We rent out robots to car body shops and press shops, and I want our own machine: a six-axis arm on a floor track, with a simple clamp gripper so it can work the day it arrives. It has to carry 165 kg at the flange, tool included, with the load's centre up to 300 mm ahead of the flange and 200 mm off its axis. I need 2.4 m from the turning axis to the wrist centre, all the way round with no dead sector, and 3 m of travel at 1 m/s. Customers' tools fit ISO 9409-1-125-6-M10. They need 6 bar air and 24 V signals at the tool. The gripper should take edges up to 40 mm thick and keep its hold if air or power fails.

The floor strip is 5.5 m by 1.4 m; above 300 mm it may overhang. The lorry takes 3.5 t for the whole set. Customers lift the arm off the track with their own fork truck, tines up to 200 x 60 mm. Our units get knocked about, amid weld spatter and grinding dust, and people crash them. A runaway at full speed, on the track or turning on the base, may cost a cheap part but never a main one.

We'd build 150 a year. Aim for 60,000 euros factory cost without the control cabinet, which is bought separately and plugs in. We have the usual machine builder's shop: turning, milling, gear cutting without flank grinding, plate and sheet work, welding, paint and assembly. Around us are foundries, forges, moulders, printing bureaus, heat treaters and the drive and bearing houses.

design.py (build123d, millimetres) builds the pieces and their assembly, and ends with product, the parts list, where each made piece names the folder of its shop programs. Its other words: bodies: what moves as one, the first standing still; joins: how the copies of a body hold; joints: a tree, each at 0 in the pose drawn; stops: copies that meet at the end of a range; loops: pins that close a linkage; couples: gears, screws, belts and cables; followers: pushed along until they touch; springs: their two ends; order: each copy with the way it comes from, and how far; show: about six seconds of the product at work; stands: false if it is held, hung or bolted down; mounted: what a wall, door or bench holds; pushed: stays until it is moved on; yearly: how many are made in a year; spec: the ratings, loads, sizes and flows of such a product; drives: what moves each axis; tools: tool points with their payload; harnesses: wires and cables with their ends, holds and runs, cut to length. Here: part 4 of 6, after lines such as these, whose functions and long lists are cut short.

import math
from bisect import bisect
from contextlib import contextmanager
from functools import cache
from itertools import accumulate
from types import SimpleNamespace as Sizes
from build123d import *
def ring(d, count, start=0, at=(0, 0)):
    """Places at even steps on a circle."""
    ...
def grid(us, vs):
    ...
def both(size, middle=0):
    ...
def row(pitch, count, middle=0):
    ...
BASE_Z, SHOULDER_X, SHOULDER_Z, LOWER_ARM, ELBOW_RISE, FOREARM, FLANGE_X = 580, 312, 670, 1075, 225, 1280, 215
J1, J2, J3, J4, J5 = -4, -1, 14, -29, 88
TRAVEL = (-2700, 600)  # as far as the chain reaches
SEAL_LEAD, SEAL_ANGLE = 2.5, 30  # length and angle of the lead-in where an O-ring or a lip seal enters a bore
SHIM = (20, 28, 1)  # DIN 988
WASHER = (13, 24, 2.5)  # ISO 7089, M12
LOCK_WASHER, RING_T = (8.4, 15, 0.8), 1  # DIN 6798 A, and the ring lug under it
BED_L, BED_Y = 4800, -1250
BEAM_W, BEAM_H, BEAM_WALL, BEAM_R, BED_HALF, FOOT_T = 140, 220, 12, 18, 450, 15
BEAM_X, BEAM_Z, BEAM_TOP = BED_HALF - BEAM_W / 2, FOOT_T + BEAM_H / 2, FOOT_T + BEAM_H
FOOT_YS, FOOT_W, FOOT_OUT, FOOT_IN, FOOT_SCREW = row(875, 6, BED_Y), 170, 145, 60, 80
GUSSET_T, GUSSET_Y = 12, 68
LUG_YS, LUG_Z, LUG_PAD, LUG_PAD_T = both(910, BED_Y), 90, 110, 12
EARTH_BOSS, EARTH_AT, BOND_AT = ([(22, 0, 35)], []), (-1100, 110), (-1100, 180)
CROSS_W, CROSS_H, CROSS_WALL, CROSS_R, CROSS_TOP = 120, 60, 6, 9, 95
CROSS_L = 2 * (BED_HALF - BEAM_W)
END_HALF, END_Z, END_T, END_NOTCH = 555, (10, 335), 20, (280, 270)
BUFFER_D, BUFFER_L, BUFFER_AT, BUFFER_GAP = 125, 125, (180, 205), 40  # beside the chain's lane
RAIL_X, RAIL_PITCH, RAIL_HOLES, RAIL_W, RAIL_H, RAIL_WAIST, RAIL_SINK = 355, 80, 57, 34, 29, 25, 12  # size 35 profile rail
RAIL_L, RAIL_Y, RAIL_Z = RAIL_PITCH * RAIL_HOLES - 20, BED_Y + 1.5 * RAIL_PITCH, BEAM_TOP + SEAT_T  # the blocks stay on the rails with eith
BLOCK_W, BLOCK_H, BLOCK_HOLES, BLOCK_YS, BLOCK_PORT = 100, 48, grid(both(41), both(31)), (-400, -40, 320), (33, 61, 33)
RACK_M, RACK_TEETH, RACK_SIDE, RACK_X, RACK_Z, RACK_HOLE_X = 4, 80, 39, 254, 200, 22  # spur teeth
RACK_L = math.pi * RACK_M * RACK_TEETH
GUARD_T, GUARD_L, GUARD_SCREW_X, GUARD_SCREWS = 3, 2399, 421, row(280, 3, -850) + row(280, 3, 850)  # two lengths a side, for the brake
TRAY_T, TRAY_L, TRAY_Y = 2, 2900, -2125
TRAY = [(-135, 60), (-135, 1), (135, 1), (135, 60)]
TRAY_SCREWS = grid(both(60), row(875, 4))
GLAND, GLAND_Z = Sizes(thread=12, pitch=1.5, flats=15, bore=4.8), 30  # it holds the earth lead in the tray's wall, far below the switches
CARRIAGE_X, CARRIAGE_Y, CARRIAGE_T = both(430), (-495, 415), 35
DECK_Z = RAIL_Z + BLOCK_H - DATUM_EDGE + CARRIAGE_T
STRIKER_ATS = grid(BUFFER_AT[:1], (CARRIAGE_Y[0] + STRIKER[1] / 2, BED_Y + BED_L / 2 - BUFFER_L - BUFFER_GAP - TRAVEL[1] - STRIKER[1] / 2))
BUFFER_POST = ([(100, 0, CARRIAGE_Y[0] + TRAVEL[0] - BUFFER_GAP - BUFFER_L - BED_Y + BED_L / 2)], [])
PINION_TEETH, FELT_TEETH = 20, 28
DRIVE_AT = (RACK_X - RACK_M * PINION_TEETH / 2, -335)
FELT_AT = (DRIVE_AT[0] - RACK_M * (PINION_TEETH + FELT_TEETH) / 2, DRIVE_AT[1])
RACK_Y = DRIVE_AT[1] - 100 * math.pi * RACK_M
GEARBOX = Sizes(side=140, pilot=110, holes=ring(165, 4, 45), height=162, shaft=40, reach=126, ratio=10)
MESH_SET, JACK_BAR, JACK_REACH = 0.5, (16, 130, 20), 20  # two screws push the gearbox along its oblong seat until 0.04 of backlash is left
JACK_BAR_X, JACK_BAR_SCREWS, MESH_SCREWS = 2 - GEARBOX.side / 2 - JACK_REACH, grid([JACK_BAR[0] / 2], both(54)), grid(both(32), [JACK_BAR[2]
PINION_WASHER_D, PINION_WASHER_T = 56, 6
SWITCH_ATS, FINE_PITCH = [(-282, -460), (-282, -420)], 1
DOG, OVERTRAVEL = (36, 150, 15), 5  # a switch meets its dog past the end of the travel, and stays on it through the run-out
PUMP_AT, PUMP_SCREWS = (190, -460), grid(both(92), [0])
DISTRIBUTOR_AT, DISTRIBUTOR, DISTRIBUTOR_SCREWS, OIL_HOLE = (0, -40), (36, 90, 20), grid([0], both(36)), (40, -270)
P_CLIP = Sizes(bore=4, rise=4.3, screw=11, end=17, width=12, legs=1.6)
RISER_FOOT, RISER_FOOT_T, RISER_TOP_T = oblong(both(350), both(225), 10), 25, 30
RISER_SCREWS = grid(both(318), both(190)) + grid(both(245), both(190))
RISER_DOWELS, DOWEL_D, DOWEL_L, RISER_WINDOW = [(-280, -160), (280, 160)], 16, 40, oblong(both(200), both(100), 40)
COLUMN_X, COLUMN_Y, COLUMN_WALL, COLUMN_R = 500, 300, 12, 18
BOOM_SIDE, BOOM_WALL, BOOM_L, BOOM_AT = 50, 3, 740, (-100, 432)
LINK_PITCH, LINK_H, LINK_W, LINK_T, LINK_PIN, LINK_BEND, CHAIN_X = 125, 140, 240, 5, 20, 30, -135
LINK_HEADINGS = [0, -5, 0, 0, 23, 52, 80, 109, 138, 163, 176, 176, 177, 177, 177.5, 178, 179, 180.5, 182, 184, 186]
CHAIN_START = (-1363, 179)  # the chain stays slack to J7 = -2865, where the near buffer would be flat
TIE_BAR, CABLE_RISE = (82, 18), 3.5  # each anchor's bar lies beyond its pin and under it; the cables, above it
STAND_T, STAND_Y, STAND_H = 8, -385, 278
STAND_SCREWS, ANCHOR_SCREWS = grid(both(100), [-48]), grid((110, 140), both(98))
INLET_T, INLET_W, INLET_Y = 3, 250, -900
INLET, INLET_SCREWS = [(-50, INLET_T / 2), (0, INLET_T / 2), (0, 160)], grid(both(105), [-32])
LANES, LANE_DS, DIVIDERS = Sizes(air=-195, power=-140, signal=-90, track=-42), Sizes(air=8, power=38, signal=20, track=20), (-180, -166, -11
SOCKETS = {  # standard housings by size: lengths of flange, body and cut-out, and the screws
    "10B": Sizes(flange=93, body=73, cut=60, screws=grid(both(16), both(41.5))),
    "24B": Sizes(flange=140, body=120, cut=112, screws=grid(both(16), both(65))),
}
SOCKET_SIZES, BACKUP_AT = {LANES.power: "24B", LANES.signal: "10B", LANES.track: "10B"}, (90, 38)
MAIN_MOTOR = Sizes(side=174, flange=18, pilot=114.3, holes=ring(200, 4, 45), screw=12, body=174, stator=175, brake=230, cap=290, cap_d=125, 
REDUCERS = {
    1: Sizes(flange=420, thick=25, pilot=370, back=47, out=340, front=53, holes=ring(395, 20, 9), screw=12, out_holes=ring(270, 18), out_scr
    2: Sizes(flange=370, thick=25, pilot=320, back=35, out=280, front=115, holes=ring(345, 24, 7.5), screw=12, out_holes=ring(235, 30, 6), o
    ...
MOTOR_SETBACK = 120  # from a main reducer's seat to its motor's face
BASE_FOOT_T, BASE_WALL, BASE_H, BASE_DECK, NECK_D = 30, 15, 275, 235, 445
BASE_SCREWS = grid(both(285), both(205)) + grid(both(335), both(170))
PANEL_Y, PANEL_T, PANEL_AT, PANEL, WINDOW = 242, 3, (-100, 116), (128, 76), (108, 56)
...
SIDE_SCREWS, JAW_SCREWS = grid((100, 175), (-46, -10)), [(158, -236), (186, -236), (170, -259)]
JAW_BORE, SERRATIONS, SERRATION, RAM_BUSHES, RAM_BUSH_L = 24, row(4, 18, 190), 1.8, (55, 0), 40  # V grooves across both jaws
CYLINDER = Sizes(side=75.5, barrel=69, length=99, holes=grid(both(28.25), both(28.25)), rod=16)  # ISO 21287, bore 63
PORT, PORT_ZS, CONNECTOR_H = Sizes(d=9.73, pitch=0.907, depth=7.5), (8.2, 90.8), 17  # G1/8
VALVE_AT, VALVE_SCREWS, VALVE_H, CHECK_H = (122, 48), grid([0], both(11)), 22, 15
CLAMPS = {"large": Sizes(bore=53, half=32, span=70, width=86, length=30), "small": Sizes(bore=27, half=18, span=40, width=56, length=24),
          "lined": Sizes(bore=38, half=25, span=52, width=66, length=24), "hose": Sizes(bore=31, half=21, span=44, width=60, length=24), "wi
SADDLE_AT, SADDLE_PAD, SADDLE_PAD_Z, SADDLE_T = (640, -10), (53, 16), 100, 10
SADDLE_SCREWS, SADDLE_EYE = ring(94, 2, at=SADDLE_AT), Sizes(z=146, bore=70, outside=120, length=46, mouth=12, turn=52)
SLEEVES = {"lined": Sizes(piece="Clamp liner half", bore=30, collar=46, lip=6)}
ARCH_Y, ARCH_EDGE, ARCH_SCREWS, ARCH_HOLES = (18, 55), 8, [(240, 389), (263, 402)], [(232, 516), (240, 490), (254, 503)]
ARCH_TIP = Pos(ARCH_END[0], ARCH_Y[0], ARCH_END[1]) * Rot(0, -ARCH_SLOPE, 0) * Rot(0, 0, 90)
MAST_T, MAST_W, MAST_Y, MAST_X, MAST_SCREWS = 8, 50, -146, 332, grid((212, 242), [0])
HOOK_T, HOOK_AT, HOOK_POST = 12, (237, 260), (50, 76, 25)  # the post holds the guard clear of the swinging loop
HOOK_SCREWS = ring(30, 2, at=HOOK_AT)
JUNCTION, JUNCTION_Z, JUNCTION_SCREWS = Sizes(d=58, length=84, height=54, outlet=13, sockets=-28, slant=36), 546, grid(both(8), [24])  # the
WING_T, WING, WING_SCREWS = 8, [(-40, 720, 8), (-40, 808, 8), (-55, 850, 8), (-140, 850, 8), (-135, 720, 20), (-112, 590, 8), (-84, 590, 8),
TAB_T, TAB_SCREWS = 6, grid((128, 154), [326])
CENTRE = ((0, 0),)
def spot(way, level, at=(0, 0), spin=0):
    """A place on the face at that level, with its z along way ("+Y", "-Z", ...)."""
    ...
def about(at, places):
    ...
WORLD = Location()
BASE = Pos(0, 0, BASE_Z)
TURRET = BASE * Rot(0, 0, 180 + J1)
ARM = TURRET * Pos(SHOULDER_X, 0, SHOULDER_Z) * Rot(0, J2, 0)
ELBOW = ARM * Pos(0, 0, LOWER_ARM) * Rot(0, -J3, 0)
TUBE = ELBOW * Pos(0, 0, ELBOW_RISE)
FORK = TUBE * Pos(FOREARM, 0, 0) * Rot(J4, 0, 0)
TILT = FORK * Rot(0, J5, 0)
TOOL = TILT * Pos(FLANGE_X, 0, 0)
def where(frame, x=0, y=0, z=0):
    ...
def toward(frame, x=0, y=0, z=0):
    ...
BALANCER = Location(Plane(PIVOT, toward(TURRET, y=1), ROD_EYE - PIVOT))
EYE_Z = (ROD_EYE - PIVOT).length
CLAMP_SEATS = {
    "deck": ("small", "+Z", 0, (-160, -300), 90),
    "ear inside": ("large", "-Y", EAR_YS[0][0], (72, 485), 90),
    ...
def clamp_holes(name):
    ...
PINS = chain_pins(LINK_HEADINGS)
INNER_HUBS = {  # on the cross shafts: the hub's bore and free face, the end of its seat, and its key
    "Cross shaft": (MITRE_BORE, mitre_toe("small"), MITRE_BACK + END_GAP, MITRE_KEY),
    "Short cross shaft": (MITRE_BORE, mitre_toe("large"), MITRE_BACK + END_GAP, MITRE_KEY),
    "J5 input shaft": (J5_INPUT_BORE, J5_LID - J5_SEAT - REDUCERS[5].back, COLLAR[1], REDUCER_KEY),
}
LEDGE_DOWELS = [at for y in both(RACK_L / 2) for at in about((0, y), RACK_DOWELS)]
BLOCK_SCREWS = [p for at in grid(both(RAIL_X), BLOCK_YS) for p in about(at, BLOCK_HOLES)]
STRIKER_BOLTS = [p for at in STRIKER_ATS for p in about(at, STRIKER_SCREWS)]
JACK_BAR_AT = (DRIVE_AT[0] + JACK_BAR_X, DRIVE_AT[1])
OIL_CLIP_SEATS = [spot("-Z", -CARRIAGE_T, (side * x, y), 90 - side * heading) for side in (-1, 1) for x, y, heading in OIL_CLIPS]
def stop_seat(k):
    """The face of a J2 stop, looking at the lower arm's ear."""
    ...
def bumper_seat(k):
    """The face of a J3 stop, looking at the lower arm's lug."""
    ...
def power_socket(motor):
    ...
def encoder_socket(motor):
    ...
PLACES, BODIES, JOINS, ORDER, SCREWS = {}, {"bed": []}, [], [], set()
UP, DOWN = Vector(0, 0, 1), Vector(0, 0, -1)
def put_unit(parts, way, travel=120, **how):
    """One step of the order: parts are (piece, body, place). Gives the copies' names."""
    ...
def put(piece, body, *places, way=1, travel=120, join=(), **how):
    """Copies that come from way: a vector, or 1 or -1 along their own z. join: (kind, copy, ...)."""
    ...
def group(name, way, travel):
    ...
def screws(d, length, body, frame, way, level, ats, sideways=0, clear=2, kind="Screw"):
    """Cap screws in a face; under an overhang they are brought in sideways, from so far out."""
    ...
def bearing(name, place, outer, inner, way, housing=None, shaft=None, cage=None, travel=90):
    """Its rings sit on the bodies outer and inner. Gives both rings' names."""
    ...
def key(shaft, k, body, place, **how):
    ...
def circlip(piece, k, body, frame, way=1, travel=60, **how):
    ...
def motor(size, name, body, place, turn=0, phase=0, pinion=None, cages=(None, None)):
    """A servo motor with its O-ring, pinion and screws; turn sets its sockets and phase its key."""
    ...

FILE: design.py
def reducer(axis, place, case, output, driven, way=1, phase=0):
    r = REDUCERS[axis]
    parts = [(f"J{axis} reducer case", case, place), (f"J{axis} reducer output", output, place), (f"J{axis} reducer input", driven, place * Rot(0, 0, phase))]
    parts += [(f"J{axis} reducer bearing", case, place * Pos(0, 0, z)) for z in (9 - r.back, r.thick - 8)]
    if axis in OUTPUT_TURNS:
        parts[1] = (*parts[1][:2], place * Rot(0, 0, OUTPUT_TURNS[axis]))
    with group(f"J{axis} reducer", toward(place, z=way), 160):
        put_unit(parts, toward(place, z=way))
        put(f"O-ring {r.pilot}", case, place * Pos(0, 0, -8), in_place="opened")  # stretched over the pilot


def grease_ports(body, inlet, outlet):
    """The outlet's plug comes out while the room is filled."""
    put("Grease nipple", body, inlet, travel=20)
    put("Grease plug", body, outlet, travel=20)


def earth_screw(body, face):
    """It holds an earth lead's lug, and nothing else, on a spot that is left bare."""
    put("Lock washer", body, face * Pos(0, 0, RING_T), travel=10)
    return screws(8, 12, body, face, "+Z", RING_T + LOCK_WASHER[2], CENTRE)


def case_screws(axis, length, body, place, sideways=0):
    r = REDUCERS[axis]
    screws(r.screw, length, body, place, "+Z", r.thick, r.holes, sideways)


DRIVES, HOLDS, OPEN_CLAMPS = {}, {}, []
OUTPUT_TURNS = {1: J1, 2: J2, 3: J3, 5: J5}


def clamp(name, body, frame, size=None):
    """The lower half of a cable clamp; close_clamps() adds the rest once the cable lies in it."""
    if not size:
        size, way, level, at, spin = CLAMP_SEATS[name]
        frame = frame * spot(way, level, at, spin)
    middle, piece = frame * Pos(0, 0, CLAMPS[size].half), f"{size.capitalize()} clamp half"
    pieces = [piece] + ([SLEEVES[size].piece] if size in SLEEVES else [])
    halves = [put(half, body, middle * Rot(0, 180, 0), way=-1, travel=40) for half in pieces]
    HOLDS[name] = {"by": halves[-1], "at": list(middle.position), "along": list(toward(middle, y=1))}
    OPEN_CLAMPS.append((pieces, body, middle, CLAMPS[size], 6 if name in ("wing", "elbow top") else 10))


def close_clamps():
    while OPEN_CLAMPS:
        pieces, body, middle, size, thread = OPEN_CLAMPS.pop(0)
        for piece in pieces[::-1]:
            put(piece, body, middle, travel=35)
        screws(6, 5 * round((2 * size.half + thread) / 5), body, middle, "+Z", size.half, ring(size.span, 2))


# ---- The bed: MAG fillet welds. It is stress-relieved at 600 C; then its rail seats and rack ledges are milled and drilled in one holding.
SIDES = ((-1, "Near beam-1"), (1, "Far beam-1"))
put("Near beam", "bed", Pos(-BEAM_X, BED_Y, BEAM_Z))
put("Cross member", "bed", *[Pos(0, y, CROSS_TOP - CROSS_H / 2) for y in FOOT_YS], travel=250, join=("weld", "Near beam-1", "Far beam-1"))
put("Far beam", "bed", Pos(BEAM_X, BED_Y, BEAM_Z), way=Vector(1, 0, 0))
for end in (-1, 1):
    put("End plate" if end > 0 else "Post end plate", "bed", Pos(0, BED_Y + end * (BED_L + END_T) / 2, 0), way=Vector(0, end, 0), join=("weld", "Near beam-1", "Far beam-1"))
for side, beam in SIDES:
    outward, flank_way = Vector(side, 0, 0), "+X" if side > 0 else "-X"
    for y in FOOT_YS:
        foot = Pos(side * BED_HALF, y, 0) * Rot(0, 0, 90 - 90 * side)
        plate = put("Foot plate", "bed", foot, way=outward, join=("weld", beam))
        put("Gusset", "bed", *[foot * Pos(0, v, FOOT_T) for v in both(GUSSET_Y)], way=outward, travel=160, join=("weld", beam, plate))
    for y in LUG_YS:
        pad = put("Lug pad", "bed", spot(flank_way, side * BED_HALF, (y, LUG_Z)), join=("weld", beam))
        put("Lifting lug", "bed", spot(flank_way, side * (BED_HALF + LUG_PAD_T), (y, LUG_Z + 20)), join=("weld", pad))
    for turn in (0, 180):
        put("Rail seat", "bed", Pos(side * RAIL_X, BED_Y, BEAM_TOP) * Rot(0, 0, turn), join=("weld", beam))
put("Earth boss", "bed", spot("-X", -BED_HALF, EARTH_AT), join=("weld", "Near beam-1"))
put("Rack ledge", "bed", *[Pos(RACK_X, y, RACK_Z) for y in both(RACK_L, RACK_Y)], join=("weld", "Far beam-1"))
put("Switch dog", "bed", *[Pos(-CROSS_L / 2, at[1] + end + math.copysign(OVERTRAVEL + DOG[1] / 2, end), BEAM_TOP - BEAM_R) for at, end in zip(SWITCH_ATS, TRAVEL)], join=("weld", "Near beam-1"))
FOOT_ATS = grid(both(BED_HALF + FOOT_SCREW), FOOT_YS)
put("Nut M20", "bed", *[Pos(*at, FOOT_T) for at in FOOT_ATS])
screws(20, 50, "bed", WORLD, "+Z", 50, FOOT_ATS)

# ---- Tray, rack, rails and buffers
TRAY_AT, TRAY_TOP = Pos(CHAIN_X, TRAY_Y, CROSS_TOP), CROSS_TOP + TRAY_T
BED_BOND = spot("+X", -CROSS_L / 2, BOND_AT)
GLAND_SEAT = spot("+X", CHAIN_X + TRAY[0][0] + TRAY_T / 2, (BOND_AT[0], CROSS_TOP + GLAND_Z))
put("Chain tray", "bed", TRAY_AT, travel=60, way=UP)
put("Cable gland", "bed", GLAND_SEAT, travel=20)
put("Gland nut", "bed", GLAND_SEAT * spot("-Z", -TRAY_T), travel=12)
screws(6, 10, "bed", TRAY_AT, "+Z", TRAY_T, TRAY_SCREWS)
earth_screw("bed", BED_BOND)
for y in row(RACK_L, 4, RACK_Y):
    put("Rack", "bed", Pos(RACK_X, y, RACK_Z))
screws(8, 45, "bed", Pos(RACK_X, RACK_Y, RACK_Z), "+Z", RACK_SIDE - 9, grid([RACK_HOLE_X], row(RACK_L / 8, 32)))
for k, y in enumerate(both(RACK_L, RACK_Y), 1):
    put("Rack dowel", "bed", *[Pos(*at, RACK_Z - 15) for at in about((RACK_X, y), LEDGE_DOWELS)], join=("press", f"Rack ledge-{k}"))
for x in both(RAIL_X):
    put("Guide rail", "bed", Pos(x, RAIL_Y, RAIL_Z))
    screws(8, 30, "bed", Pos(x, RAIL_Y, RAIL_Z), "+Z", RAIL_H - RAIL_SINK, grid([0], row(RAIL_PITCH, RAIL_HOLES)))
    for y in BLOCK_YS[::-1]:
        put("Guide block", "carriage", Pos(x, y, RAIL_Z), path=[[0, RAIL_Y - RAIL_PITCH * (RAIL_HOLES / 2 + 1) - y, 0], [0, 0, 120]])
put("Buffer post", "bed", spot("+Y", BED_Y - BED_L / 2, BUFFER_AT), way=UP)
screws(12, 40, "bed", WORLD, "-Y", BED_Y - BED_L / 2 - END_T, [BUFFER_AT])
put("Buffer", "bed", spot("+Y", BED_Y - BED_L / 2 + BUFFER_POST[0][0][2], BUFFER_AT), travel=30)
put("Buffer", "bed", spot("-Y", BED_Y + BED_L / 2, BUFFER_AT), travel=30)


def panel_bolts(body, face, flange, ats):
    screws(4, 12, body, face, "+Z", flange, ats, clear=30)
    put("Nut M4", body, *[face * spot("-Z", -PANEL_T, at) for at in ats], travel=25)


def sockets(body, face, xs):
    """Heavy-duty sockets and the air union, on a panel whose outer face is the frame's z = 0."""
    for x in xs:
        put(f"Heavy-duty socket {SOCKET_SIZES[x]}", body, face * Pos(x, 0, 0), travel=40)
        panel_bolts(body, face * Pos(x, 0, 0), 4, SOCKETS[SOCKET_SIZES[x]].screws)
    put("Air union", body, face * Pos(LANES.air, 0, 0), travel=40)
    put("Union nut", body, face * Pos(LANES.air, 0, -PANEL_T) * Rot(180, 0, 0), travel=30)


put("Inlet plate", "bed", Pos(CHAIN_X, INLET_Y, TRAY_TOP))
sockets("bed", spot("+Y", INLET_Y + INLET_T / 2, (0, CHAIN_START[1])), (LANES.power, LANES.signal, LANES.track))
LINKS = [Location(Plane((CHAIN_X, *pin), (0, -1, 0), (0, 0, 1))) * Rot(0, -heading, 0) for pin, heading in zip(PINS, LINK_HEADINGS + [180])]
put("Fixed chain anchor", "bed", LINKS[0])
TRAY_BOLTS = [(CHAIN_X + v, CHAIN_START[0] + u) for u, v in ANCHOR_SCREWS]
screws(8, 16, "bed", WORLD, "+Z", TRAY_TOP + 6, TRAY_BOLTS)
screws(8, 16, "bed", WORLD, "+Z", TRAY_TOP + INLET_T, about((CHAIN_X, INLET_Y), INLET_SCREWS))
put("Nut M8", "bed", *[spot("-Z", CROSS_TOP, at) for at in TRAY_BOLTS + about((CHAIN_X, INLET_Y), INLET_SCREWS)], travel=20)

# ---- Carriage, track drive and chain
DECK = Pos(0, 0, DECK_Z)
GEARBOX_AT, DISTRIBUTOR_SEAT = DECK * Pos(*DRIVE_AT), DECK * spot("-Z", -CARRIAGE_T, DISTRIBUTOR_AT)
with group("carriage plate", UP, 200):
    put("Carriage plate", "carriage", DECK)
    put("Striker", "carriage", *[DECK * Pos(*at, -CARRIAGE_T) for at in STRIKER_ATS], way=-1)
    screws(16, 45, "carriage", DECK, "+Z", -17, STRIKER_BOLTS)
    put("Oil distributor", "carriage", DISTRIBUTOR_SEAT)
    screws(6, 30, "carriage", DISTRIBUTOR_SEAT, "+Z", DISTRIBUTOR[2], DISTRIBUTOR_SCREWS)
    put("P-clip", "carriage", *[DECK * place for place in OIL_CLIP_SEATS], travel=20)
    for place in OIL_CLIP_SEATS:
        screws(5, 10, "carriage", DECK * place, "+Z", P_CLIP.legs, [(P_CLIP.screw, 0)])
    put("Jack bar", "carriage", DECK * Pos(*JACK_BAR_AT))
    screws(8, 35, "carriage", DECK * Pos(*JACK_BAR_AT), "+Z", JACK_BAR[2], JACK_BAR_SCREWS)
    put_unit([("Felt pinion axle", "carriage", DECK * Pos(*FELT_AT)), ("Felt pinion", "felt pinion", DECK * Pos(*FELT_AT) * Rot(0, 0, 180 / FELT_TEETH))], DOWN, 50)
    with group("track gearbox", UP, 160):
        put_unit([("Gearbox case", "carriage", GEARBOX_AT), ("Gearbox output", "track pinion", GEARBOX_AT), ("Gearbox input", "J7 rotor", GEARBOX_AT)], UP)
        put("Track pinion", "track pinion", GEARBOX_AT * Pos(0, 0, -GEARBOX.reach), way=-1, join=("press", "Gearbox output-1"))
        put("Pinion washer", "track pinion", GEARBOX_AT * spot("-Z", -GEARBOX.reach))
        screws(16, 30, "track pinion", GEARBOX_AT, "-Z", -GEARBOX.reach - PINION_WASHER_T, CENTRE)
    screws(10, 50, "carriage", GEARBOX_AT, "-Z", -CARRIAGE_T, GEARBOX.holes)
screws(10, 35, "carriage", DECK, "+Z", -11, BLOCK_SCREWS)
screws(8, 25, "carriage", DECK * Pos(*JACK_BAR_AT), "-X", JACK_REACH - 25, MESH_SCREWS)

for turn in (0, 180):
    for y in both(BED_L / 4):
        guard = Pos(0, BED_Y, BEAM_TOP) * Rot(0, 0, turn) * Pos(0, y, 0)
        put("Rail guard", "bed", guard, way=toward(guard, x=1))
        screws(6, 12, "bed", guard, "+Z", GUARD_T, grid([GUARD_SCREW_X], GUARD_SCREWS))
motor("Main", "J7", "carriage", GEARBOX_AT * spot("-Z", GEARBOX.height), turn=90)
put("Overtravel switch", "carriage", *[DECK * Pos(*at) for at in SWITCH_ATS])
put_unit([("Oil pump", "carriage", DECK * Pos(*PUMP_AT)), ("Oil tank", "carriage", DECK * Pos(*PUMP_AT))], Vector(0, -1, 0))
screws(8, 25, "carriage", DECK * Pos(*PUMP_AT), "+Z", 12, PUMP_SCREWS)
clamp("deck", "carriage", DECK)
close_clamps()
put("Chain stand", "carriage", DECK * Pos(CHAIN_X, STAND_Y))
screws(8, 20, "carriage", DECK * Pos(CHAIN_X, STAND_Y), "+Z", STAND_T, STAND_SCREWS)
for k, place in enumerate(LINKS[:-1]):
    put("Chain link", f"link {k + 1}", place, in_place="opened")  # the chain comes whole, its links bolted together
put("Moving chain anchor", "carriage", LINKS[-1], in_place="opened")
screws(8, 16, "carriage", DECK, "+Z", STAND_H + 6, [(CHAIN_X + v, PINS[-1][0] + u) for u, v in ANCHOR_SCREWS])

# ---- J1: base and turret. The arm is built, stored and lifted on its riser, which is stress-relieved and faced after welding.
J1_AT = TURRET * spot("-Z", J1_SEAT)
PANELS = [BASE * Pos(PANEL_AT[0], y, PANEL_AT[1]) for y in both(PANEL_Y + PANEL_T / 2)]
BOARD_AT = PANELS[1] * spot("-Y", -PANEL_T / 2 - SPACER_H, (BOARD_X, 0))
BATTERY_AT = PANELS[1] * spot("+Y", PANEL_T / 2, (BATTERY_X, 0))
BACKUP_SEAT = PANELS[0] * spot("-Y", -PANEL_T / 2, BACKUP_AT)
put("Riser dowel", "carriage", *[DECK * Pos(*at, -DOWEL_L / 2) for at in RISER_DOWELS], join=("press", "Carriage plate-1"))
with group("base", UP, 560):
    put("Turret", "turret", TURRET)
    put("Pipe seal", "turret", TURRET * spot("-Z", J1_ROOF + SEAL_LEAD + PIPE_SEAL[2]), travel=150, join=("press", "Turret-1"))
    put("Stop post", "turret", TURRET * Pos(*POST_AT), way=-1, join=("press", "Turret-1"))
    screws(8, 90, "turret", TURRET, "-Z", POST_Z[0] + POST_HEAD_ROOM, [POST_AT])
    with group("J1 drive", DOWN, 160):
        reducer(1, J1_AT, "turret", "carriage", "centre gear")
        put("Centre gear", "centre gear", TURRET * Pos(0, 0, J1_GEAR_Z))
        screws(8, 30, "centre gear", TURRET, "+Z", J1_GEAR_Z + 15, CENTRE_SCREWS)
    case_screws(1, 45, "turret", J1_AT)
    with group("base casting", DOWN, 120):
        put("Base", "carriage", BASE)
        with group("stop slider", UP, 120):
            put("Stop slider", "stop slider", BASE)
            for way, y in zip(("-Y", "+Y"), both(SLIDER_L / 2)):
                put("Crush tube", "stop slider", BASE * spot(way, y, CRUSH_AT), travel=20, join=("glue", "Stop slider-1"))
        put("Slider keeper", "carriage", BASE * Pos(0, 0, SLIDER_Z[1]))
        screws(12, 35, "carriage", BASE, "+Z", SLIDER_Z[1] + KEEPER_T, KEEPER_SCREWS)
    screws(16, 60, "carriage", BASE, "-Z", BASE_DECK, REDUCERS[1].out_holes)
    put("Cable pipe", "carriage", BASE, way=-1, travel=440, join=("press", "Base-1"))
    screws(8, 12, "carriage", BASE, "-Z", BASE_DECK, BASE_PORTS)
    for mouth, z in zip(("-Z", "+Z"), CABLE_PIPE[1][0][1:]):
        put("Pipe liner", "carriage", BASE * spot(mouth, z), travel=50, join=("glue", "Cable pipe-1"))
    BASE_BOND_SCREW = earth_screw("carriage", BASE * spot("-Z", BASE_DECK, BASE_EARTH))
    with group("connector panel", Vector(0, -1, 0), 30):
        put("Connector panel", "carriage", PANELS[0])
        sockets("carriage", BASE * spot("-Y", -PANEL_Y - PANEL_T, (0, PANEL_AT[1])), (LANES.power, LANES.signal))
        put("Backup socket", "carriage", BACKUP_SEAT, travel=30)
        put("Socket nut", "carriage", BACKUP_SEAT * spot("-Z", -PANEL_T), travel=30)
    screws(6, 12, "carriage", PANELS[0], "-Y", -PANEL_T / 2, PANEL_SCREWS)
    with group("riser", DOWN, 60):
        put("Riser foot", "carriage", DECK)
        put("Riser column", "carriage", DECK * Pos(0, 0, RISER_FOOT_T), join=("weld", "Riser foot-1"))
        put("Boom", "carriage", Pos(COLUMN_X / 2, *BOOM_AT), way=Vector(1, 0, 0), join=("weld", "Riser column-1"))
        put("Boom tab", "carriage", spot("+X", COLUMN_X / 2 + BOOM_L, BOOM_AT), join=("weld", "Boom-1"))
        put("Riser top", "carriage", BASE, join=("weld", "Riser column-1"))
        put("Riser dowel", "carriage", *[BASE * Pos(*at, -DOWEL_L / 2) for at in RISER_DOWELS], join=("press", "Riser top-1"))
    screws(20, 55, "carriage", BASE, "+Z", BASE_FOOT_T, BASE_SCREWS, 200)
    put("Cable hanger", "carriage", BASE, way=-1, travel=500)
    screws(6, 16, "carriage", BASE, "-Z", BASE_DECK - HANGER_T, HANGER_SCREWS)
screws(20, 55, "carriage", DECK, "+Z", RISER_FOOT_T, RISER_SCREWS)
grease_ports("turret", *[TURRET * spot("+Z", TABLE_Z[1], at) for at in TABLE_PORTS[::-1]])
motor("Main", "J1", "turret", TURRET * spot("-Z", J1_MOTOR_Z, J1_MOTOR_AT), turn=90, pinion=("J1 pinion", TURRET * Pos(*J1_MOTOR_AT, J1_GEAR_Z)))
for side, flank_way in ((-1, "-X"), (1, "+X")):
    pad, outward = BASE * Pos(side * POCKET_X, *POCKET_AT) * Rot(0, 0, 90 - 90 * side), Vector(side, 0, 0)
    with group(f"fork pocket {flank_way}", outward, 100):
        bracket = put("Pocket bracket", "carriage", pad)
        flats = [put(name, "carriage", pad, way=outward, join=("weld", bracket)) for name in ("Pocket floor", "Pocket roof")]
        put("Pocket post", "carriage", pad, way=outward, join=("weld", *flats))
        for piece, t, mouth, ats in (("Heel pad", HEEL_PAD_T, -side, HEEL_SCREWS), ("Pocket lid", POCKET_LID_T, side, HEEL_SCREWS + POCKET_LID_SCREWS)):
            put(piece, "carriage", pad * Pos(0, mouth * (POCKET_W + t) / 2, 0), way=toward(pad, y=mouth))
            screws(10, 20, "carriage", pad, "+Y" if mouth > 0 else "-Y", mouth * (POCKET_W / 2 + t), ats, kind="Plated screw")
    screws(12, 60, "carriage", pad, "+X", POCKET_BACK, POCKET_SCREWS, kind="Plated screw")
with group("battery panel", Vector(0, 1, 0), 100):
    put("Battery panel", "carriage", PANELS[1])
    put("Board spacer", "carriage", *[BOARD_AT * Pos(*at, -SPACER_H) for at in BOARD_HOLES], travel=20)
    put("Battery board", "carriage", BOARD_AT, travel=80)
    screws(3, 6, "carriage", BOARD_AT, "+Z", BOARD_T, BOARD_HOLES)
    put("Battery box", "carriage", BATTERY_AT)
    panel_bolts("carriage", BATTERY_AT, 5, BATTERY_SCREWS)
screws(6, 12, "carriage", PANELS[1], "+Y", PANEL_T / 2, PANEL_SCREWS)

# ---- J2 and lower arm
LEFT, AHEAD = toward(TURRET, y=1), toward(TUBE, x=1)
J2_AT = TURRET * spot("+Y", J2_SEAT, SHOULDER)
reducer(2, J2_AT, "turret", "lower arm", "J2 rotor")
case_screws(2, 45, "turret", J2_AT)
motor("Main", "J2", "turret", J2_AT * Pos(0, 0, -MOTOR_SETBACK), turn=270)
grease_ports("turret", *[TURRET * spot("-Y", CHEEK_BACK, at) for at in CHEEK_PORTS[::-1]])
for k in (0, 1):
    put("Stop pad", "turret", TURRET * stop_seat(k), travel=20)
    screws(6, 16, "turret", TURRET * stop_seat(k), "+Z", 6, PAD_SCREWS)
put("Core plug", "turret", TURRET * spot("+Y", CHEEK_Y[1] - 12, CORE_HOLE_AT), travel=30, join=("press", "Turret-1"))
put("Cable skid", "turret", TURRET * Pos(*SKID_AT, TABLE_Z[1]))
screws(6, 20, "turret", TURRET * Pos(*SKID_AT, TABLE_Z[1]), "+Z", 10, SKID_SCREWS)
CHEEK_PLATE_SEAT = TURRET * spot("+X", CHEEK_FRONT, CHEEK_PLATE_AT, 90)
put("Cheek plate", "turret", CHEEK_PLATE_SEAT)
screws(6, 12, "turret", CHEEK_PLATE_SEAT, "+Z", CHEEK_PLATE_T, PAD_SCREWS)
put("Lower arm", "lower arm", ARM, way=LEFT, travel=85)
screws(12, 55, "lower arm", ARM, "+Y", J2_SCREW_Y, REDUCERS[2].out_holes)
put("Grease nipple", "lower arm", *[ARM * spot("+Y", SHOULDER_HUB[-1][1], at) for at in ARM_PORTS], travel=20)

# ---- J3 and the elbow
J3_AT = ELBOW * spot("+Y", J3_SEAT)
with group("elbow", -LEFT, 120):
    put("Elbow housing", "elbow", ELBOW)
    reducer(3, J3_AT, "elbow", "lower arm", "J3 rotor")
    case_screws(3, 40, "elbow", J3_AT)
    motor("Main", "J3", "elbow", J3_AT * Pos(0, 0, -MOTOR_SETBACK), turn=180)
    put("Grease plug", "elbow", ELBOW * spot("-Y", J3_SEAT - MOTOR_SETBACK, J3_OUTLET), travel=20)
    grease_ports("elbow", *[ELBOW * spot("-Y", GEAR_CASE[0][0], at) for at in GEAR_CASE_PORTS])
    put("Elbow hatch", "elbow", ELBOW * spot("-Y", ELBOW_SIDE, HATCH_AT))
    screws(5, 12, "elbow", ELBOW * spot("-Y", ELBOW_SIDE, HATCH_AT), "+Z", 3, HATCH_SCREWS)
    put("Gear cover", "elbow", ELBOW * spot("+Y", GEAR_COVER_Y, GEAR_COVER_AT))
    screws(5, 12, "elbow", ELBOW * spot("+Y", GEAR_COVER_Y, GEAR_COVER_AT), "+Z", 3, GEAR_COVER_SCREWS)
    for k in (0, 1):
        put("Elbow bumper", "elbow", ELBOW * bumper_seat(k), travel=20)
screws(12, 60, "lower arm", ARM * Pos(0, 0, LOWER_ARM), "+Y", J3_SCREW_Y, REDUCERS[3].out_holes)

# ---- Forearm and wrist. Meshing mitre gears stand half a tooth apart.
TUBE_PHASE, CORE_PHASE = 180 / MITRES["tube"].teeth, 180 / MITRES["small"].teeth
TUBES, CORE = TUBE * spot("+X", 0, spin=TUBE_PHASE), FORK * spot("+X", -FOREARM, spin=CORE_PHASE)
TUBES = TUBES * Rot(0, 0, J4)
J4_SEAT_AT, J5_AT, J6_AT = TUBE * spot("+X", J4_SEAT), TILT * spot("-Y", J5_SEAT), TILT * spot("+X", J6_SEAT)
OUTPUT_TURNS[4] = J4
BACKWARD = Pos(0, 0, FOREARM + CROSS_X) * Rot(180, 0, 0)


def end_screw(name, body, axle):
    """It draws a cross shaft's inner hub against the collar."""
    face = INNER_HUBS[name][1]
    put("Shaft washer", body, axle * spot("-Z", face), travel=10)
    screws(END_SCREW, 20, body, axle, "-Z", face - SHAFT_WASHER[2], CENTRE)


def quill(body, axle, name="Cross shaft", cage=None):
    """A cross shaft in its two bearings and flanged quill; axle's z points out of the fork. A small mitre gear passes the quill's seat, and is fitted first."""
    seat_at = axle * Pos(0, 0, QUILL_Y)
    with group(f"{body} quill", toward(axle, z=1), 130):
        sleeve = put("Quill", "fork", seat_at)
        inner = bearing("6004", axle * Pos(0, 0, MITRE_BACK + SHIM[2]), "fork", body, -1, sleeve, cage=cage)[1]
        shaft = put(name, body, axle, join=("press", inner))
        bearing("6004", axle * Pos(0, 0, COLLAR[2]), "fork", body, 1, sleeve, shaft, cage=cage)
        put("Shim ring", body, axle * Pos(0, 0, MITRE_BACK), way=-1, travel=50)
        key(name, 0, body, axle)
        if name == "Cross shaft":
            put("Small mitre gear", body, axle, way=-1, join=("press", shaft))
            end_screw(name, body, axle)
    screws(5, 16, "fork", seat_at, "+Z", 5, QUILL_SCREWS)
    return sleeve, shaft


def spur(piece, body, axle, shaft):
    name = shaft.split("-")[0]
    put("Shim ring", body, axle * spot("-Z", SPUR_Y + SPUR_HUB[1]), way=-1, travel=50)
    key(name, 1, body, axle)
    put(piece, body, axle * Pos(0, 0, SPUR_Y), join=("press", shaft))
    circlip(name, 0, body, axle, in_place="opened")


# The wrist draws out as a unit: the J6 motor comes off, and the J5 wheel's circlip is taken out through its seat.
with group("forearm", AHEAD, 160):
    put("Forearm", "elbow", TUBE)
    put("Dowel pin", "elbow", *[TUBE * spot("+X", ELBOW_FACE - 9, at) for at in FOREARM_DOWELS], way=-1, join=("press", "Forearm-1"))
    grease_ports("elbow", TUBE * spot("-Z", -FOREARM_PORT_R, FOREARM_PORT), TUBE * spot("+Z", FOREARM_PORT_R, FOREARM_PORT))
    with group("J4 tube", -AHEAD, 700):
        put("J4 tube", "J4 tube", TUBES)
        bearing("6816", TUBES * Pos(0, 0, FOREARM_SKIN[0][1]), "elbow", "J4 tube", -1, "Forearm-1", "J4 tube-1")
        circlip("J4 tube", 0, "J4 tube", TUBES, travel=90)
    put("Bearing retainer", "elbow", TUBE * spot("-X", FOREARM_SKIN[0][1]))
    screws(6, 16, "elbow", TUBE, "-X", FOREARM_SKIN[0][1] - RETAINER[2], RETAINER_SCREWS)
    key("J4 tube", 0, "J4 tube", TUBES)
    put("J4 wheel", "J4 tube", TUBES * Pos(0, 0, J4_WHEEL_X), way=-1, join=("press", "J4 tube-1"))
    put("Tube seal", "elbow", TUBE * spot("+X", SEAL_WALL[1] - SEAL_LEAD - TUBE_SEAL[2]), join=("press", "Forearm-1"))
    key("J4 tube", 1, "J4 tube", TUBES, path=[list(toward(TUBES, x=1) * 4), list(AHEAD * 80)])
    with group("wrist", AHEAD, 800):
        reducer(4, J4_SEAT_AT, "elbow", "fork", "J4 tube", phase=TUBE_PHASE + J4)
        with group("J5 tube", AHEAD, 850):
            put("J5 tube", "J5 tube", TUBES)
            bearing("6810", TUBES * Pos(0, 0, FRONT_BEARING_X), "fork", "J5 tube", 1, "J4 reducer output-1", "J5 tube-1")
            circlip("J5 tube", 2, "J5 tube", TUBES, way=-1)
            core_race = bearing("6805", TUBES * Pos(0, 0, CORE_BEARING_X), "J5 tube", "J6 shaft", 1, "J5 tube-1", cage="J6 shaft cage")[1]
            circlip("J5 tube", 3, "J5 tube", TUBES)
        circlip("J4 reducer output", 0, "fork", J4_SEAT_AT)
        put("Mitre spacer", "J5 tube", TUBES * Pos(0, 0, FRONT_BEARING_X + THIN_BEARING))
        key("J5 tube", 1, "J5 tube", TUBES)
        put("Tube mitre gear", "J5 tube", TUBES * BACKWARD, way=-1, join=("press", "J5 tube-1"))
        bearing("6810", TUBES * Pos(0, 0, REAR_BEARING_X), "J4 tube", "J5 tube", -1, shaft="J5 tube-1")
        circlip("J5 tube", 1, "J5 tube", TUBES, travel=90)
        circlip("J5 tube", 4, "J5 tube", TUBES, way=-1)
        key("J5 tube", 0, "J5 tube", TUBES)
        with group("J6 shaft", -AHEAD, 900):
            put("J6 shaft", "J6 shaft", CORE, join=("press", core_race))
            key("J6 shaft", 0, "J6 shaft", CORE)
            put("Coupling", "J6 shaft", CORE, way=-1, join=("press", "J6 shaft-1"))
        key("J6 shaft", 1, "J6 shaft", CORE, path=[list(toward(CORE, x=1) * 4), list(AHEAD * 60)])
        put("Small mitre gear", "J6 shaft", CORE * BACKWARD, way=-1, join=("press", "J6 shaft-1"))
        with group("fork", AHEAD, 120):
            put("Wrist fork", "fork", FORK)
            with group("tilt body", toward(TILT, x=1), 260):
                put("Tilt body", "tilt", TILT)
                put("Grease plug", "tilt", TILT * spot("-X", -DISC_R, TILT_PORT), travel=20)
                reducer(5, J5_AT, "tilt", "fork", "J5 input", phase=J5)
                case_screws(5, 30, "tilt", J5_AT)
                tilt_race = bearing("6914", TILT * spot("-Y", TILT_SIDE), "tilt", "fork", -1, "Tilt body-1")[1]
                with group("J6 drive", toward(TILT, x=1), 160):
                    J6_PHASE = CORE_PHASE + J5
                    reducer(6, J6_AT, "tilt", "flange", "J6 input", phase=J6_PHASE)
                    put("Small mitre gear", "J6 input", TILT * spot("+X", 0, spin=J6_PHASE), way=-1, join=("press", "J6 reducer input-1"))
                case_screws(6, 35, "tilt", J6_AT)
            J5_CROSS, J6_CROSS, J5_AXLE, J6_AXLE = [FORK * spot(way, 0, (x, 0)) for x in (CROSS_X, 0) for way in ("-Y", "+Y")]
            shaft = quill("J5 cross shaft", J5_CROSS, "Short cross shaft")[1]
            put("Large mitre gear", "J5 cross shaft", J5_CROSS, path=[list(toward(FORK, y=1) * 47), list(AHEAD * -160)], join=("press", shaft))
            end_screw("Short cross shaft", "J5 cross shaft", J5_CROSS)  # through the seat of the other quill
            spur("Spur pinion", "J5 cross shaft", J5_CROSS, shaft)
            spur("Spur pinion", "J6 cross shaft", J6_CROSS, quill("J6 cross shaft", J6_CROSS, cage="J6 cross shaft cage")[1])
            with group("J5 input shaft", toward(FORK, y=-1), 130):
                hub = put("J5 hub", "fork", J5_AXLE * Pos(0, 0, HUB_Y))
                hub_race = bearing("6004", J5_AXLE * Pos(0, 0, COLLAR[2]), "fork", "J5 input", 1, hub)[1]
                shaft = put("J5 input shaft", "J5 input", J5_AXLE, way=-1, join=("press", "J5 reducer input-1", hub_race))
                key("J5 input shaft", 0, "J5 input", J5_AXLE)
            screws(10, 35, "fork", J5_AXLE, "+Z", HUB_Y + HUB_T, REDUCERS[5].out_holes)
            end_screw("J5 input shaft", "J5 input", J5_AXLE)
            spur("Spur wheel", "J5 input", J5_AXLE, shaft)
            sleeve, shaft = quill("J6 transfer shaft", J6_AXLE)
            JOINS.append([tilt_race, sleeve, "press"])
            spur("Spur wheel", "J6 transfer shaft", J6_AXLE, shaft)
            for axis, side, cheek_way in ((5, -1, "-Y"), (6, 1, "+Y")):
                axle, body = FORK * spot(cheek_way, side * SPUR_Y, (IDLER_X, 0), 180 / SPUR_TEETH[1]), f"J{axis} idler"
                pin = put("Idler pin", "fork", axle * Pos(0, 0, CHEEK_FLOOR - SPUR_Y), join=("press", "Wrist fork-1"))
                with group(body, toward(axle, z=1), 60):
                    bearing("6004", axle * Pos(0, 0, IDLER[1][1][1]), body, "fork", 1, put("Idler", body, axle), pin, cage="J6 idler cage" if axis == 6 else "fork")
                    circlip("Idler", 0, body, axle)
                circlip("Idler pin", 0, "fork", axle * Pos(0, 0, CHEEK_FLOOR - SPUR_Y), in_place="opened")
                put("Fork cover", "fork", FORK * Rot(90 - 90 * side, 0, 0) * Pos(0, CHEEK_OUT, 0), way=toward(axle, z=1))
                put("Grease plug", "fork", FORK * spot(cheek_way, side * (CHEEK_OUT + COVER_PAD_T - 2), COVER_PORT), travel=20)
                screws(5, 16, "fork", FORK, cheek_way, side * (CHEEK_OUT + FORK_COVER_T), [at for at in FORK_SCREWS if side < 0 or at not in SLEEVE_SCREWS])
                dish = FORK * spot(cheek_way, side * (CHEEK_OUT + COVER_DOME[-1][1]))
                put("Wrist cap", "fork", dish)
                screws(4, 10, "fork", dish, "+Z", WRIST_CAP[2], WRIST_CAP_SCREWS)
            put("Wrist sleeve", "fork", FORK, way=toward(FORK, y=1))
            screws(5, 20, "fork", FORK, "+Y", CHEEK_OUT + FORK_COVER_T + 4, SLEEVE_SCREWS)
            put("Tool flange", "flange", TOOL * spot("+X", 0))
            screws(8, 30, "flange", TOOL, "+X", -9, REDUCERS[6].out_holes)
        screws(10, 110, "fork", FORK, "-X", J4_SEAT - REDUCERS[4].back - FOREARM, REDUCERS[4].out_holes)
    case_screws(4, 55, "elbow", J4_SEAT_AT, 120)
    put("J5 wheel", "J5 tube", TUBES * Pos(0, 0, J5_WHEEL_X), way=-1, join=("press", "J5 tube-1"))
    circlip("J5 tube", 0, "J5 tube", TUBES)
for at in FOREARM_SCREWS:
    put("Washer M12", "elbow", TUBE * spot("+X", FOREARM_FLANGE, at), way=toward(TUBE, 0, *at))
screws(12, 50, "elbow", TUBE, "+X", FOREARM_FLANGE + WASHER[2], FOREARM_SCREWS, 200)
for axis, pinion_way, x in ((4, "-X", J4_WHEEL_X + WHEEL_W), (5, "+X", J5_WHEEL_X)):
    at = WRIST_MOTOR_ATS[axis]
    line = math.degrees(math.atan2(at[1], at[0]))
    phase = line + 180 + 180 / WRIST_TEETH[0] - (TUBE_PHASE + J4 - line) * WRIST_TEETH[1] / WRIST_TEETH[0]
    pinion = ("Wrist pinion", TUBE * spot(pinion_way, x, at, phase if axis == 5 else -phase))
    motor("Wrist", f"J{axis}", "elbow", TUBE * spot("+X", GEAR_CASE_X, at), 180 if axis == 4 else 90, phase, pinion, ("J5 rotor cage",) * 2 if axis == 5 else (None, None))
motor("Wrist", "J6", "elbow", TUBE * spot("+X", GEAR_CASE_X), 90, CORE_PHASE + J4)
BODIES["J6 shaft"] += BODIES.pop("J6 rotor")  # the keyed coupling makes them one

# ---- Gripper
CYLINDER_AT = TOOL * Pos(RAM_X, 0, GRIP_Z[1] + CYLINDER.length) * Rot(180, 0, 0)
VALVE_SEAT = TOOL * spot("+Y", GRIP_HALF, VALVE_AT)
put("Wrist cuff", "tilt", TILT, way=toward(TOOL, x=1))
screws(6, 16, "tilt", TILT, "+Y", SNOUT_PAD_Y + STAY_T, SNOUT_SCREWS)
put("Dowel pin", "flange", TOOL * spot("+X", -10, TOOL_DOWEL[0]), join=("press", "Tool flange-1"))
put_unit([("Feed-through rotor", "flange", TOOL * spot("+X", 0)), ("Feed-through stator", "tilt", TOOL)], toward(TOOL, x=1))
screws(10, 45, "flange", TOOL, "+X", 25, FEED_FIXING)
put("Torque stay", "tilt", TILT * Pos(0, -SNOUT_PAD_Y, 0), way=toward(TILT, y=-1))
screws(6, 16, "tilt", TILT, "-Y", -SNOUT_PAD_Y - STAY_T, SNOUT_SCREWS + about((FLANGE_X, 0), FEED_SCREWS))
put("Gripper body", "flange", TOOL, way=toward(TOOL, x=1))
screws(10, 110, "flange", TOOL, "+X", GRIP_X + GRIP_BOLTED, GRIP_SCREWS)
for z in RAM_BUSHES:
    put("Ram bush", "flange", TOOL * Pos(RAM_X, 0, GRIP_Z[0] + z), way=-1, join=("press", "Gripper body-1"))
put_unit([("Gripper cylinder", "flange", CYLINDER_AT), ("Gripper piston rod", "jaw", CYLINDER_AT), ("Jaw switch", "flange", CYLINDER_AT)], toward(TOOL, z=1))
put("Tool eye", "flange", TOOL)
screws(6, 120, "flange", CYLINDER_AT, "-Z", -10, CYLINDER.holes, kind="Plated screw")
PORTS = [CYLINDER_AT * spot("-Y", -CYLINDER.side / 2, (0, z)) for z in PORT_ZS]
put("Hose connector", "flange", *PORTS, travel=20)
put("Ram", "jaw", TOOL * Pos(RAM_X, 0, 0), way=-1, travel=180)
put("Moving jaw", "jaw", TOOL, way=-1, join=("press", "Ram-1"))
for side, cheek_way in ((-1, "-Y"), (1, "+Y")):
    put("Side plate", "flange", TOOL * Pos(0, side * (GRIP_HALF + SIDE_PLATE_T / 2), 0), way=toward(TOOL, y=side))
    screws(8, 25, "flange", TOOL, cheek_way, side * (GRIP_HALF + SIDE_PLATE_T), SIDE_SCREWS)
    if side < 0:
        put("Fixed jaw", "flange", TOOL, way=toward(TOOL, y=1))
    screws(8, 25, "flange", TOOL, cheek_way, side * (GRIP_HALF + SIDE_PLATE_T), JAW_SCREWS)
put("Gripper valve", "flange", VALVE_SEAT)
put("Check block", "flange", VALVE_SEAT * Pos(0, 0, VALVE_H))
screws(4, 45, "flange", VALVE_SEAT, "+Z", VALVE_H + CHECK_H, VALVE_SCREWS)

# ---- Brackets, clamps and covers of the harness and the dress pack
JUNCTION_AT = ELBOW * Pos(MAST_X + MAST_T / 2, MAST_Y, JUNCTION_Z)
REGULATOR_SEAT = ELBOW * spot("+X", ELBOW_FRONT, REGULATOR_AT)
put("Elbow arch", "elbow", ELBOW, way=LEFT)
screws(8, 55, "elbow", ELBOW, "+Y", ARCH_Y[1], ARCH_SCREWS)
put("Junction mast", "elbow", ELBOW * Pos(0, MAST_Y, 0))
screws(8, 20, "elbow", ELBOW * Pos(0, MAST_Y, 0), "+Z", GEAR_CASE_TOP + MAST_T, MAST_SCREWS)
for piece in ("Guard post", "Hose guard"):
    put(piece, "elbow", ELBOW * Pos(0, HOOK_Y - HOOK_POST[1], 0), way=-LEFT)

screws(6, 100, "elbow", ELBOW, "-Y", HOOK_Y - HOOK_POST[1] - HOOK_T, HOOK_SCREWS)
put("Junction box", "elbow", JUNCTION_AT, way=AHEAD)
screws(6, 16, "elbow", JUNCTION_AT, "-X", -MAST_T, JUNCTION_SCREWS)
put("Air regulator", "elbow", REGULATOR_SEAT)
screws(6, 12, "elbow", REGULATOR_SEAT, "+Z", 4, REGULATOR_SCREWS)
put("Harness tab", "elbow", ELBOW * Pos(0, SIDE_WALL_Y, 0), way=LEFT)
screws(6, 16, "elbow", ELBOW, "+Y", SIDE_WALL_Y + TAB_T, TAB_SCREWS)
put("Wing plate", "lower arm", ARM * Pos(0, ARM_FACE, 0), way=LEFT)
screws(8, 20, "lower arm", ARM, "+Y", ARM_FACE + WING_T, WING_SCREWS)
for name, body, frame in (("ear inside", "turret", TURRET), ("horn", "turret", TURRET), ("arm low", "lower arm", ARM), ("arm high", "lower arm", ARM),
                          ("elbow side", "elbow", ELBOW), ("elbow top", "elbow", ELBOW)):
    clamp(name, body, frame)
close_clamps()
for piece, z, zs in (("Cable cover", COVER_Z, COVER_SCREW_ZS), ("Cover band", BAND_Z, [BAND_SCREW_Z])):
    with group(piece.lower(), LEFT, 120):
        sheet = put(piece, "lower arm", ARM * Pos(COVER_X, ARM_FACE, z), way=LEFT)
        if piece == "Cable cover":
            put("Nut M6", "lower arm", *[ARM * spot("-Y", CLAMP_SEATS["cover"][2] - COVER_T, at) for at in clamp_holes("cover")], join=("weld", sheet))
    screws(8, 16, "lower arm", ARM, "+Y", ARM_FACE + COVER_T, grid(both(COVER_SCREW, COVER_X), zs))
for body, frame, names in (("turret", TURRET, ("table rear", "ear rear", "ear")), ("lower arm", ARM, ("cover", "wing"))):
    for name in names:
        clamp(name, body, frame)
clamp("arch", "elbow", ELBOW * ARCH_TIP, "hose")
put("Pack saddle", "elbow", TUBE, way=toward(TUBE, z=1))
screws(6, 16, "elbow", TUBE, "+Z", SADDLE_PAD_Z + SADDLE_T - 6, SADDLE_SCREWS)
clamp("fork", "fork", FORK)
close_clamps()

# ---- The balancer is closed under a press. Its piston is jacked up while it is pinned on, with the lower arm upright.
with group("balancer", toward(BALANCER, z=-1), 700):
    put("Balancer barrel", "barrel", BALANCER)
    put("Barrel cap", "barrel", BALANCER * spot("-Z", BARREL_Z[0]))
    screws(6, 12, "barrel", BALANCER, "-Z", BARREL_Z[0] - BARREL_CAP_T, BARREL_CAP_SCREWS)
    for flank_way, side in (("+X", 1), ("-X", -1)):
        put("Trunnion bush", "barrel", BALANCER * spot(flank_way, side * (BARREL_BOSS + BUSH_FLANGE_T - BUSH_L)), join=("press", "Balancer barrel-1"))
    with group("piston", toward(BALANCER, z=1), 700):
        put("Piston", "balancer rod", BALANCER * Pos(0, 0, PISTON_Z))
        put("Stop tube", "balancer rod", BALANCER * Pos(0, 0, STOP_TUBE_Z), join=("weld", "Piston-1"))
        put("Balancer rod", "balancer rod", BALANCER, travel=300)
    for piece in ("Inner spring", "Outer spring"):
        put(piece, "barrel", BALANCER * Pos(0, 0, PISTON_Z + 25), travel=720)
    with group("balancer head", toward(BALANCER, z=1), 260):
        put("Balancer head", "barrel", BALANCER * Pos(0, 0, BARREL_Z[1]))
        put("Rod guide", "barrel", BALANCER * Pos(0, 0, BARREL_Z[1]), way=-1)
        screws(8, 25, "barrel", BALANCER, "-Z", BARREL_Z[1] + GUIDE_FLANGE[0], GUIDE_SCREWS)
        for (_, z, _), end in zip(ROD_GUIDE[1][::2], (-1, 1)):
            put("Guide bush", "barrel", BALANCER * Pos(0, 0, BARREL_Z[1] + z), way=end, join=("press", "Rod guide-1"))
        put("Rod wiper", "barrel", BALANCER * Pos(0, 0, BARREL_Z[1] + ROD_GUIDE[1][-1][1]), join=("press", "Rod guide-1"))
    screws(10, 45, "barrel", BALANCER, "+Z", BARREL_Z[1] + 25, HEAD_SCREWS)
    put("Rod eye", "balancer rod", BALANCER * Pos(0, 0, EYE_Z))
    for flank_way, side in (("+X", 1), ("-X", -1)):
        put("Eye bush", "balancer rod", BALANCER * spot(flank_way, side * (EYE_W / 2 + BUSH_FLANGE_T - BUSH_L), (0, EYE_Z)), join=("press", "Rod eye-1"))
for piece, body, place in (("Trunnion pin", "turret", TURRET * spot("+Y", EAR_YS[0][1], TRUNNION)), ("Trunnion pin", "turret", TURRET * spot("-Y", EAR_YS[1][0], TRUNNION)),
                           ("Rod pin", "lower arm", ARM * spot("+Y", ARM_FACE + 2, ROD_PIN_AT))):
    put(piece, body, place, travel=150)
    screws(5, 12, body, place, "+Z", CAP_FLOOR, CAP_SCREWS)
    put("Grease nipple", body, place * Pos(0, 0, CAP_T), travel=20)


# ======== Wiring. The controller's cabinet is left out: its cables plug into the inlet plate.
# Rails from the cabinet: a 400 V servo amplifier for each axis. At 1.65 N m/A, J1 to J3 take 18.2 A without end and 40 A at peak; J7 takes
# 9.1 A, where its amplifier is capped; the wrist 7.3 and 15 A. 24 V 8 A for the seven spring-closed brakes; 5.2 V 2 A for the encoders, which lose 0.15 V in the robot;
# 24 V 2 A for pump, switches and valve; air at 6 bar and what the line loses. Four D cells keep the count of all seven encoders.
# Both overtravel switches lie in the cabinet's two-channel stop chain, which opens the amplifiers' contactor and drops the brakes.
# So do the gates of the fenced cell that guards arm, carriage and pinions. Each motor's PE core earths its link; bed and base have leads of their own.
# With no air or no 24 V the check block shuts both sides of the gripper's cylinder, and the jaws hold only until the trapped air leaks.
def via(frame, *points):
    return [list(where(frame, *p)) for p in points]


def end(on, by, frame, at, out, **more):
    return {"on": on, "by": by, "at": list(where(frame, *at)), "out": list(toward(frame, *out)), **more}


def hood(copy, x, y, z, out, **more):
    """Power and track plugs are modular, with 40 A 690 V contacts for the phases and two PE terminals on the frame."""
    poles, amps, mm2 = {LANES.power: (38, 40, 6), LANES.signal: (42, 10, 2.5), LANES.track: (27, 40, 6)}[x]
    return end(f"Heavy-duty socket {SOCKET_SIZES[x]}-{copy}", f"heavy-duty {poles}", WORLD, (x, y, z), (0, out, 0), row=[0, 0, 1], amps=amps, mm2=mm2, keyed="coding pins", **more)


def knot(frame, at, along):
    return {"at": list(where(frame, *at)), "along": list(toward(frame, *along))}


def motor_ends(*axes):
    ends = {}
    for axis in axes:
        drive = DRIVES[axis]
        ends[f"{axis} power"] = end(drive.stator, f"M{drive.motor.plug} 6", drive.frame, power_socket(drive.motor), (1, 0, 0), keyed="cut to length")
        ends[f"{axis} encoder"] = end(drive.encoder, "M12 8", drive.frame, encoder_socket(drive.motor), (1, 0, 0), keyed="cut to length")
    return ends


# The contacts of the round plugs, in the order of each cable's cores. The heavy-duty plugs are filled one contact after another.
MOTOR_PINS = {23: (1, 2, 6, "PE", 4, 5), 40: ("U", "V", "W", "PE", "+", "-")}  # U, V, W, the leading earth contact, brake
ENCODER_PINS, BACKUP_PINS, COIL_PINS = (1, 2, 3, 4, 5, 6), (1, 3), (4, 3, 1)
NO_PINS, NC_PINS = (1, 3, 4), (1, 3, 2)  # IEC 60947-5-2: +24 V, 0 V, and the output: 4 if normally open, 2 if normally closed
TOOL_PINS = (2, 5, 3, 1, 4)


def cable(kind, cores, source, first_pin, target, pins=None):
    counted = range(first_pin, first_pin + len(cores))
    return {"kind": f"{len(cores)}x{kind}", "from": source, "to": target, "cores": [[net, str(a), str(b), colour, amps] for (net, colour, amps), a, b in zip(cores, counted, pins or counted)]}


def power_cable(axis, source, first_pin, target):
    motor = DRIVES[axis].motor
    size, d, amps = (4, 13, 9.1) if axis == "J7" else (6, 14.8, 18.2) if motor is MAIN_MOTOR else (1.5, 10, 7.3)
    cores = [(f"{axis}_U", "brown", amps), (f"{axis}_V", "black", amps), (f"{axis}_W", "grey", amps), ("PE", "green-yellow", 0), (f"{axis}_BRAKE", "red 1 mm2", 1.1), ("BRAKE_0V", "blue 1 mm2", 1.1)]
    return cable(size, cores, source, first_pin, target, target != "panel" and MOTOR_PINS[motor.plug]) | {"kind": f"4x{size}+2x1 screened torsion robot cable", "d": d}


def encoder_cable(axis, source, first_pin, target):
    cores = [(f"{axis}_BAT", "pink", 0.01), ("GND", "grey", 0.01), ("+5V", "red 0.5 mm2", 0.25), ("0V", "blue 0.5 mm2", 0.25), (f"{axis}_RD+", "green", 0.02), (f"{axis}_RD-", "yellow", 0.02)]
    first = 2 * (axis == "J7")  # J7's battery pair comes from the base
    return cable("0.25 screened twisted-pair robot cable", cores[first:], source, first_pin, target, target != "panel" and ENCODER_PINS[first:])


def hose(source, target, d=8, colour="black"):
    return {"kind": f"{colour} PU hose {d}x{d - 2}", "d": d, "from": source, "to": target}


def covered(cover, *path):
    return {"via": list(path), "cover": cover}


def harness(name, ends, runs, cables, knots=None, **more):
    named = {stop for run in runs for stop in (run["via"] if isinstance(run, dict) else run) if isinstance(stop, str)}
    HARNESSES.append({"name": name, "ends": ends, "holds": {k: v for k, v in HOLDS.items() if k in named} | (knots or {}), "runs": runs, "cables": cables, **more})


def through_chain(name, x, source, lead, ends, runs, cables, knots=None, **more):
    ties = {stop: {"tie": f"{stop.capitalize()} chain anchor-1", "at": [x, pin[0] + TIE_BAR[0], pin[1] + CABLE_RISE], "along": [0, -1, 0]} for stop, pin in (("fixed", PINS[0]), ("moving", PINS[-1]))}
    chain = {"via": ["fixed", len(LINK_HEADINGS) * LINK_PITCH + 2 * TIE_BAR[0], *[[x, *pin] for pin in PINS[1:-1]], "moving"], "chain": True}
    harness(name, {"inlet": source} | ends, [covered("sleeve", "inlet", lead, "fixed") if cables[1:] else ["inlet", lead, "fixed"], chain, *runs], cables, ties | (knots or {}), **more)


HARNESSES = []
INLET_BACK, SOCKET_Z, PANEL_FACE = INLET_Y + INLET_T / 2 - 20, BASE_Z + PANEL_AT[1], -PANEL_Y - PANEL_T
CLOSE, OPEN, IO_0V, IO_24V, GRIPPED = TOOL_CORES = [("CLOSE", "white", 0.15), ("OPEN", "grey", 0.15), ("IO_0V", "blue", 0.15), ("+24V", "brown", 0.1), ("GRIPPED", "black", 0.01)]
ARM_AXES, BACKUP_CORES, EARTH_WIRE, BOOT = [f"J{n}" for n in range(1, 7)], [("J7_BAT", "pink", 0.01), ("GND", "grey", 0.01)], "6 mm2 green-yellow flex", "dark grey conduit 40"
AXIS_PINS = {axis: 6 * k + 1 for k, axis in enumerate(ARM_AXES)}
through_chain("Track air", LANES.air, end("Air union-1", "fitting", WORLD, (LANES.air, INLET_BACK - 2, CHAIN_START[1]), (0, -1, 0)), 375,
              {"panel": end("Air union-2", "fitting", WORLD, (LANES.air, PANEL_FACE - 22, SOCKET_Z), (0, -1, 0), after="Union nut-2")}, [["moving", 103, "panel"]], [hose("inlet", "panel")])
through_chain(
    "Track power", LANES.power, hood(1, LANES.power, INLET_BACK, CHAIN_START[1], -1), 315,
    {"panel": hood(2, LANES.power, PANEL_FACE - 26, SOCKET_Z, -1), "earth": end("Near beam-1", "ring M8", BED_BOND, (0, 0, 0), (0, -1, 0), row=[1, 0, 0])},
    [["moving", 38, "panel"], ["inlet", 210, [-165, -1040, 140], "gland", 71, "earth"]], [power_cable(axis, "inlet", pin, "panel") for axis, pin in AXIS_PINS.items()],
    {"gland": knot(GLAND_SEAT, (0, 0, 6), (0, 0, -1)) | {"by": "Cable gland-1"}},
    wires=[["PE", "inlet.37", "panel.37", EARTH_WIRE], ["PE", "inlet.38", "earth.1", EARTH_WIRE]])
through_chain(
    "Track signal", LANES.signal, hood(1, LANES.signal, INLET_BACK, CHAIN_START[1], -1), 315, {"panel": hood(3, LANES.signal, PANEL_FACE - 26, SOCKET_Z, -1)}, [["moving", 38, "panel"]],
    [*[encoder_cable(axis, "inlet", pin, "panel") for axis, pin in AXIS_PINS.items()], cable("0.5 robot cable", TOOL_CORES, "inlet", 37, "panel")])
through_chain(
    "Track drive", LANES.track, hood(2, LANES.track, INLET_BACK, CHAIN_START[1], -1), 315,
    motor_ends("J7") | {f"switch {k + 1}": end(f"Overtravel switch-{k + 1}", "M12 4", DECK, (*at, 12), (0, 0, 1), keyed="either fits") for k, at in enumerate(SWITCH_ATS)}
    | {"pump": end("Oil pump-1", "M12 4", DECK * Pos(*PUMP_AT), (-82, 0, 190), (-1, 0, 0), keyed="cut to length"), "backup": end("Backup socket-1", "M8 3", BACKUP_SEAT, (0, 0, 12), (0, 0, 1))},
    [["moving", 715, [25, -290, 680], [85, -370, 660], [50, -540, 640], [130, -630, 635], "J7 power"],
     ["moving", 255, [20, -310, 715], [85, -370, 735], "spur"], ["spur", 230, [110, -470, 750], [165, -520, 754], "J7 encoder"], ["backup", 215, [10, -345, 775], [70, -375, 770], "spur"],
     ["moving", 380, [-35, -350, 680], [5, -335, 610], [15, -400, 530], "pump"],
     covered("conduit 20", "moving", 515, [-30, -325, 680], [10, -290, 625], [-30, -300, 450], "deck"),
     ["deck", 300, [-235, -315, 420], [-275, -370, 455], "switch 2"], ["deck", 350, [-245, -330, 430], [-280, -400, 470], "switch 1"]],
    [power_cable("J7", "inlet", 1, "J7 power"), encoder_cable("J7", "inlet", 7, "J7 encoder"), cable("0.25 robot cable", BACKUP_CORES, "J7 encoder", 1, "backup", BACKUP_PINS),
     cable("0.5 robot cable", [("PUMP", "brown", 0.9), ("IO_0V", "blue", 0.9), ("OIL_LOW", "black", 0.01)], "inlet", 13, "pump", NO_PINS),
     *[cable("0.25 robot cable", [IO_24V, IO_0V, (f"STOP_{k}", "white", 0.05)], "inlet", 13 + 3 * k, f"switch {k}", NC_PINS) for k in (1, 2)]],
    {"spur": knot(WORLD, (98, -420, 745), (0.2, -1, 0))})
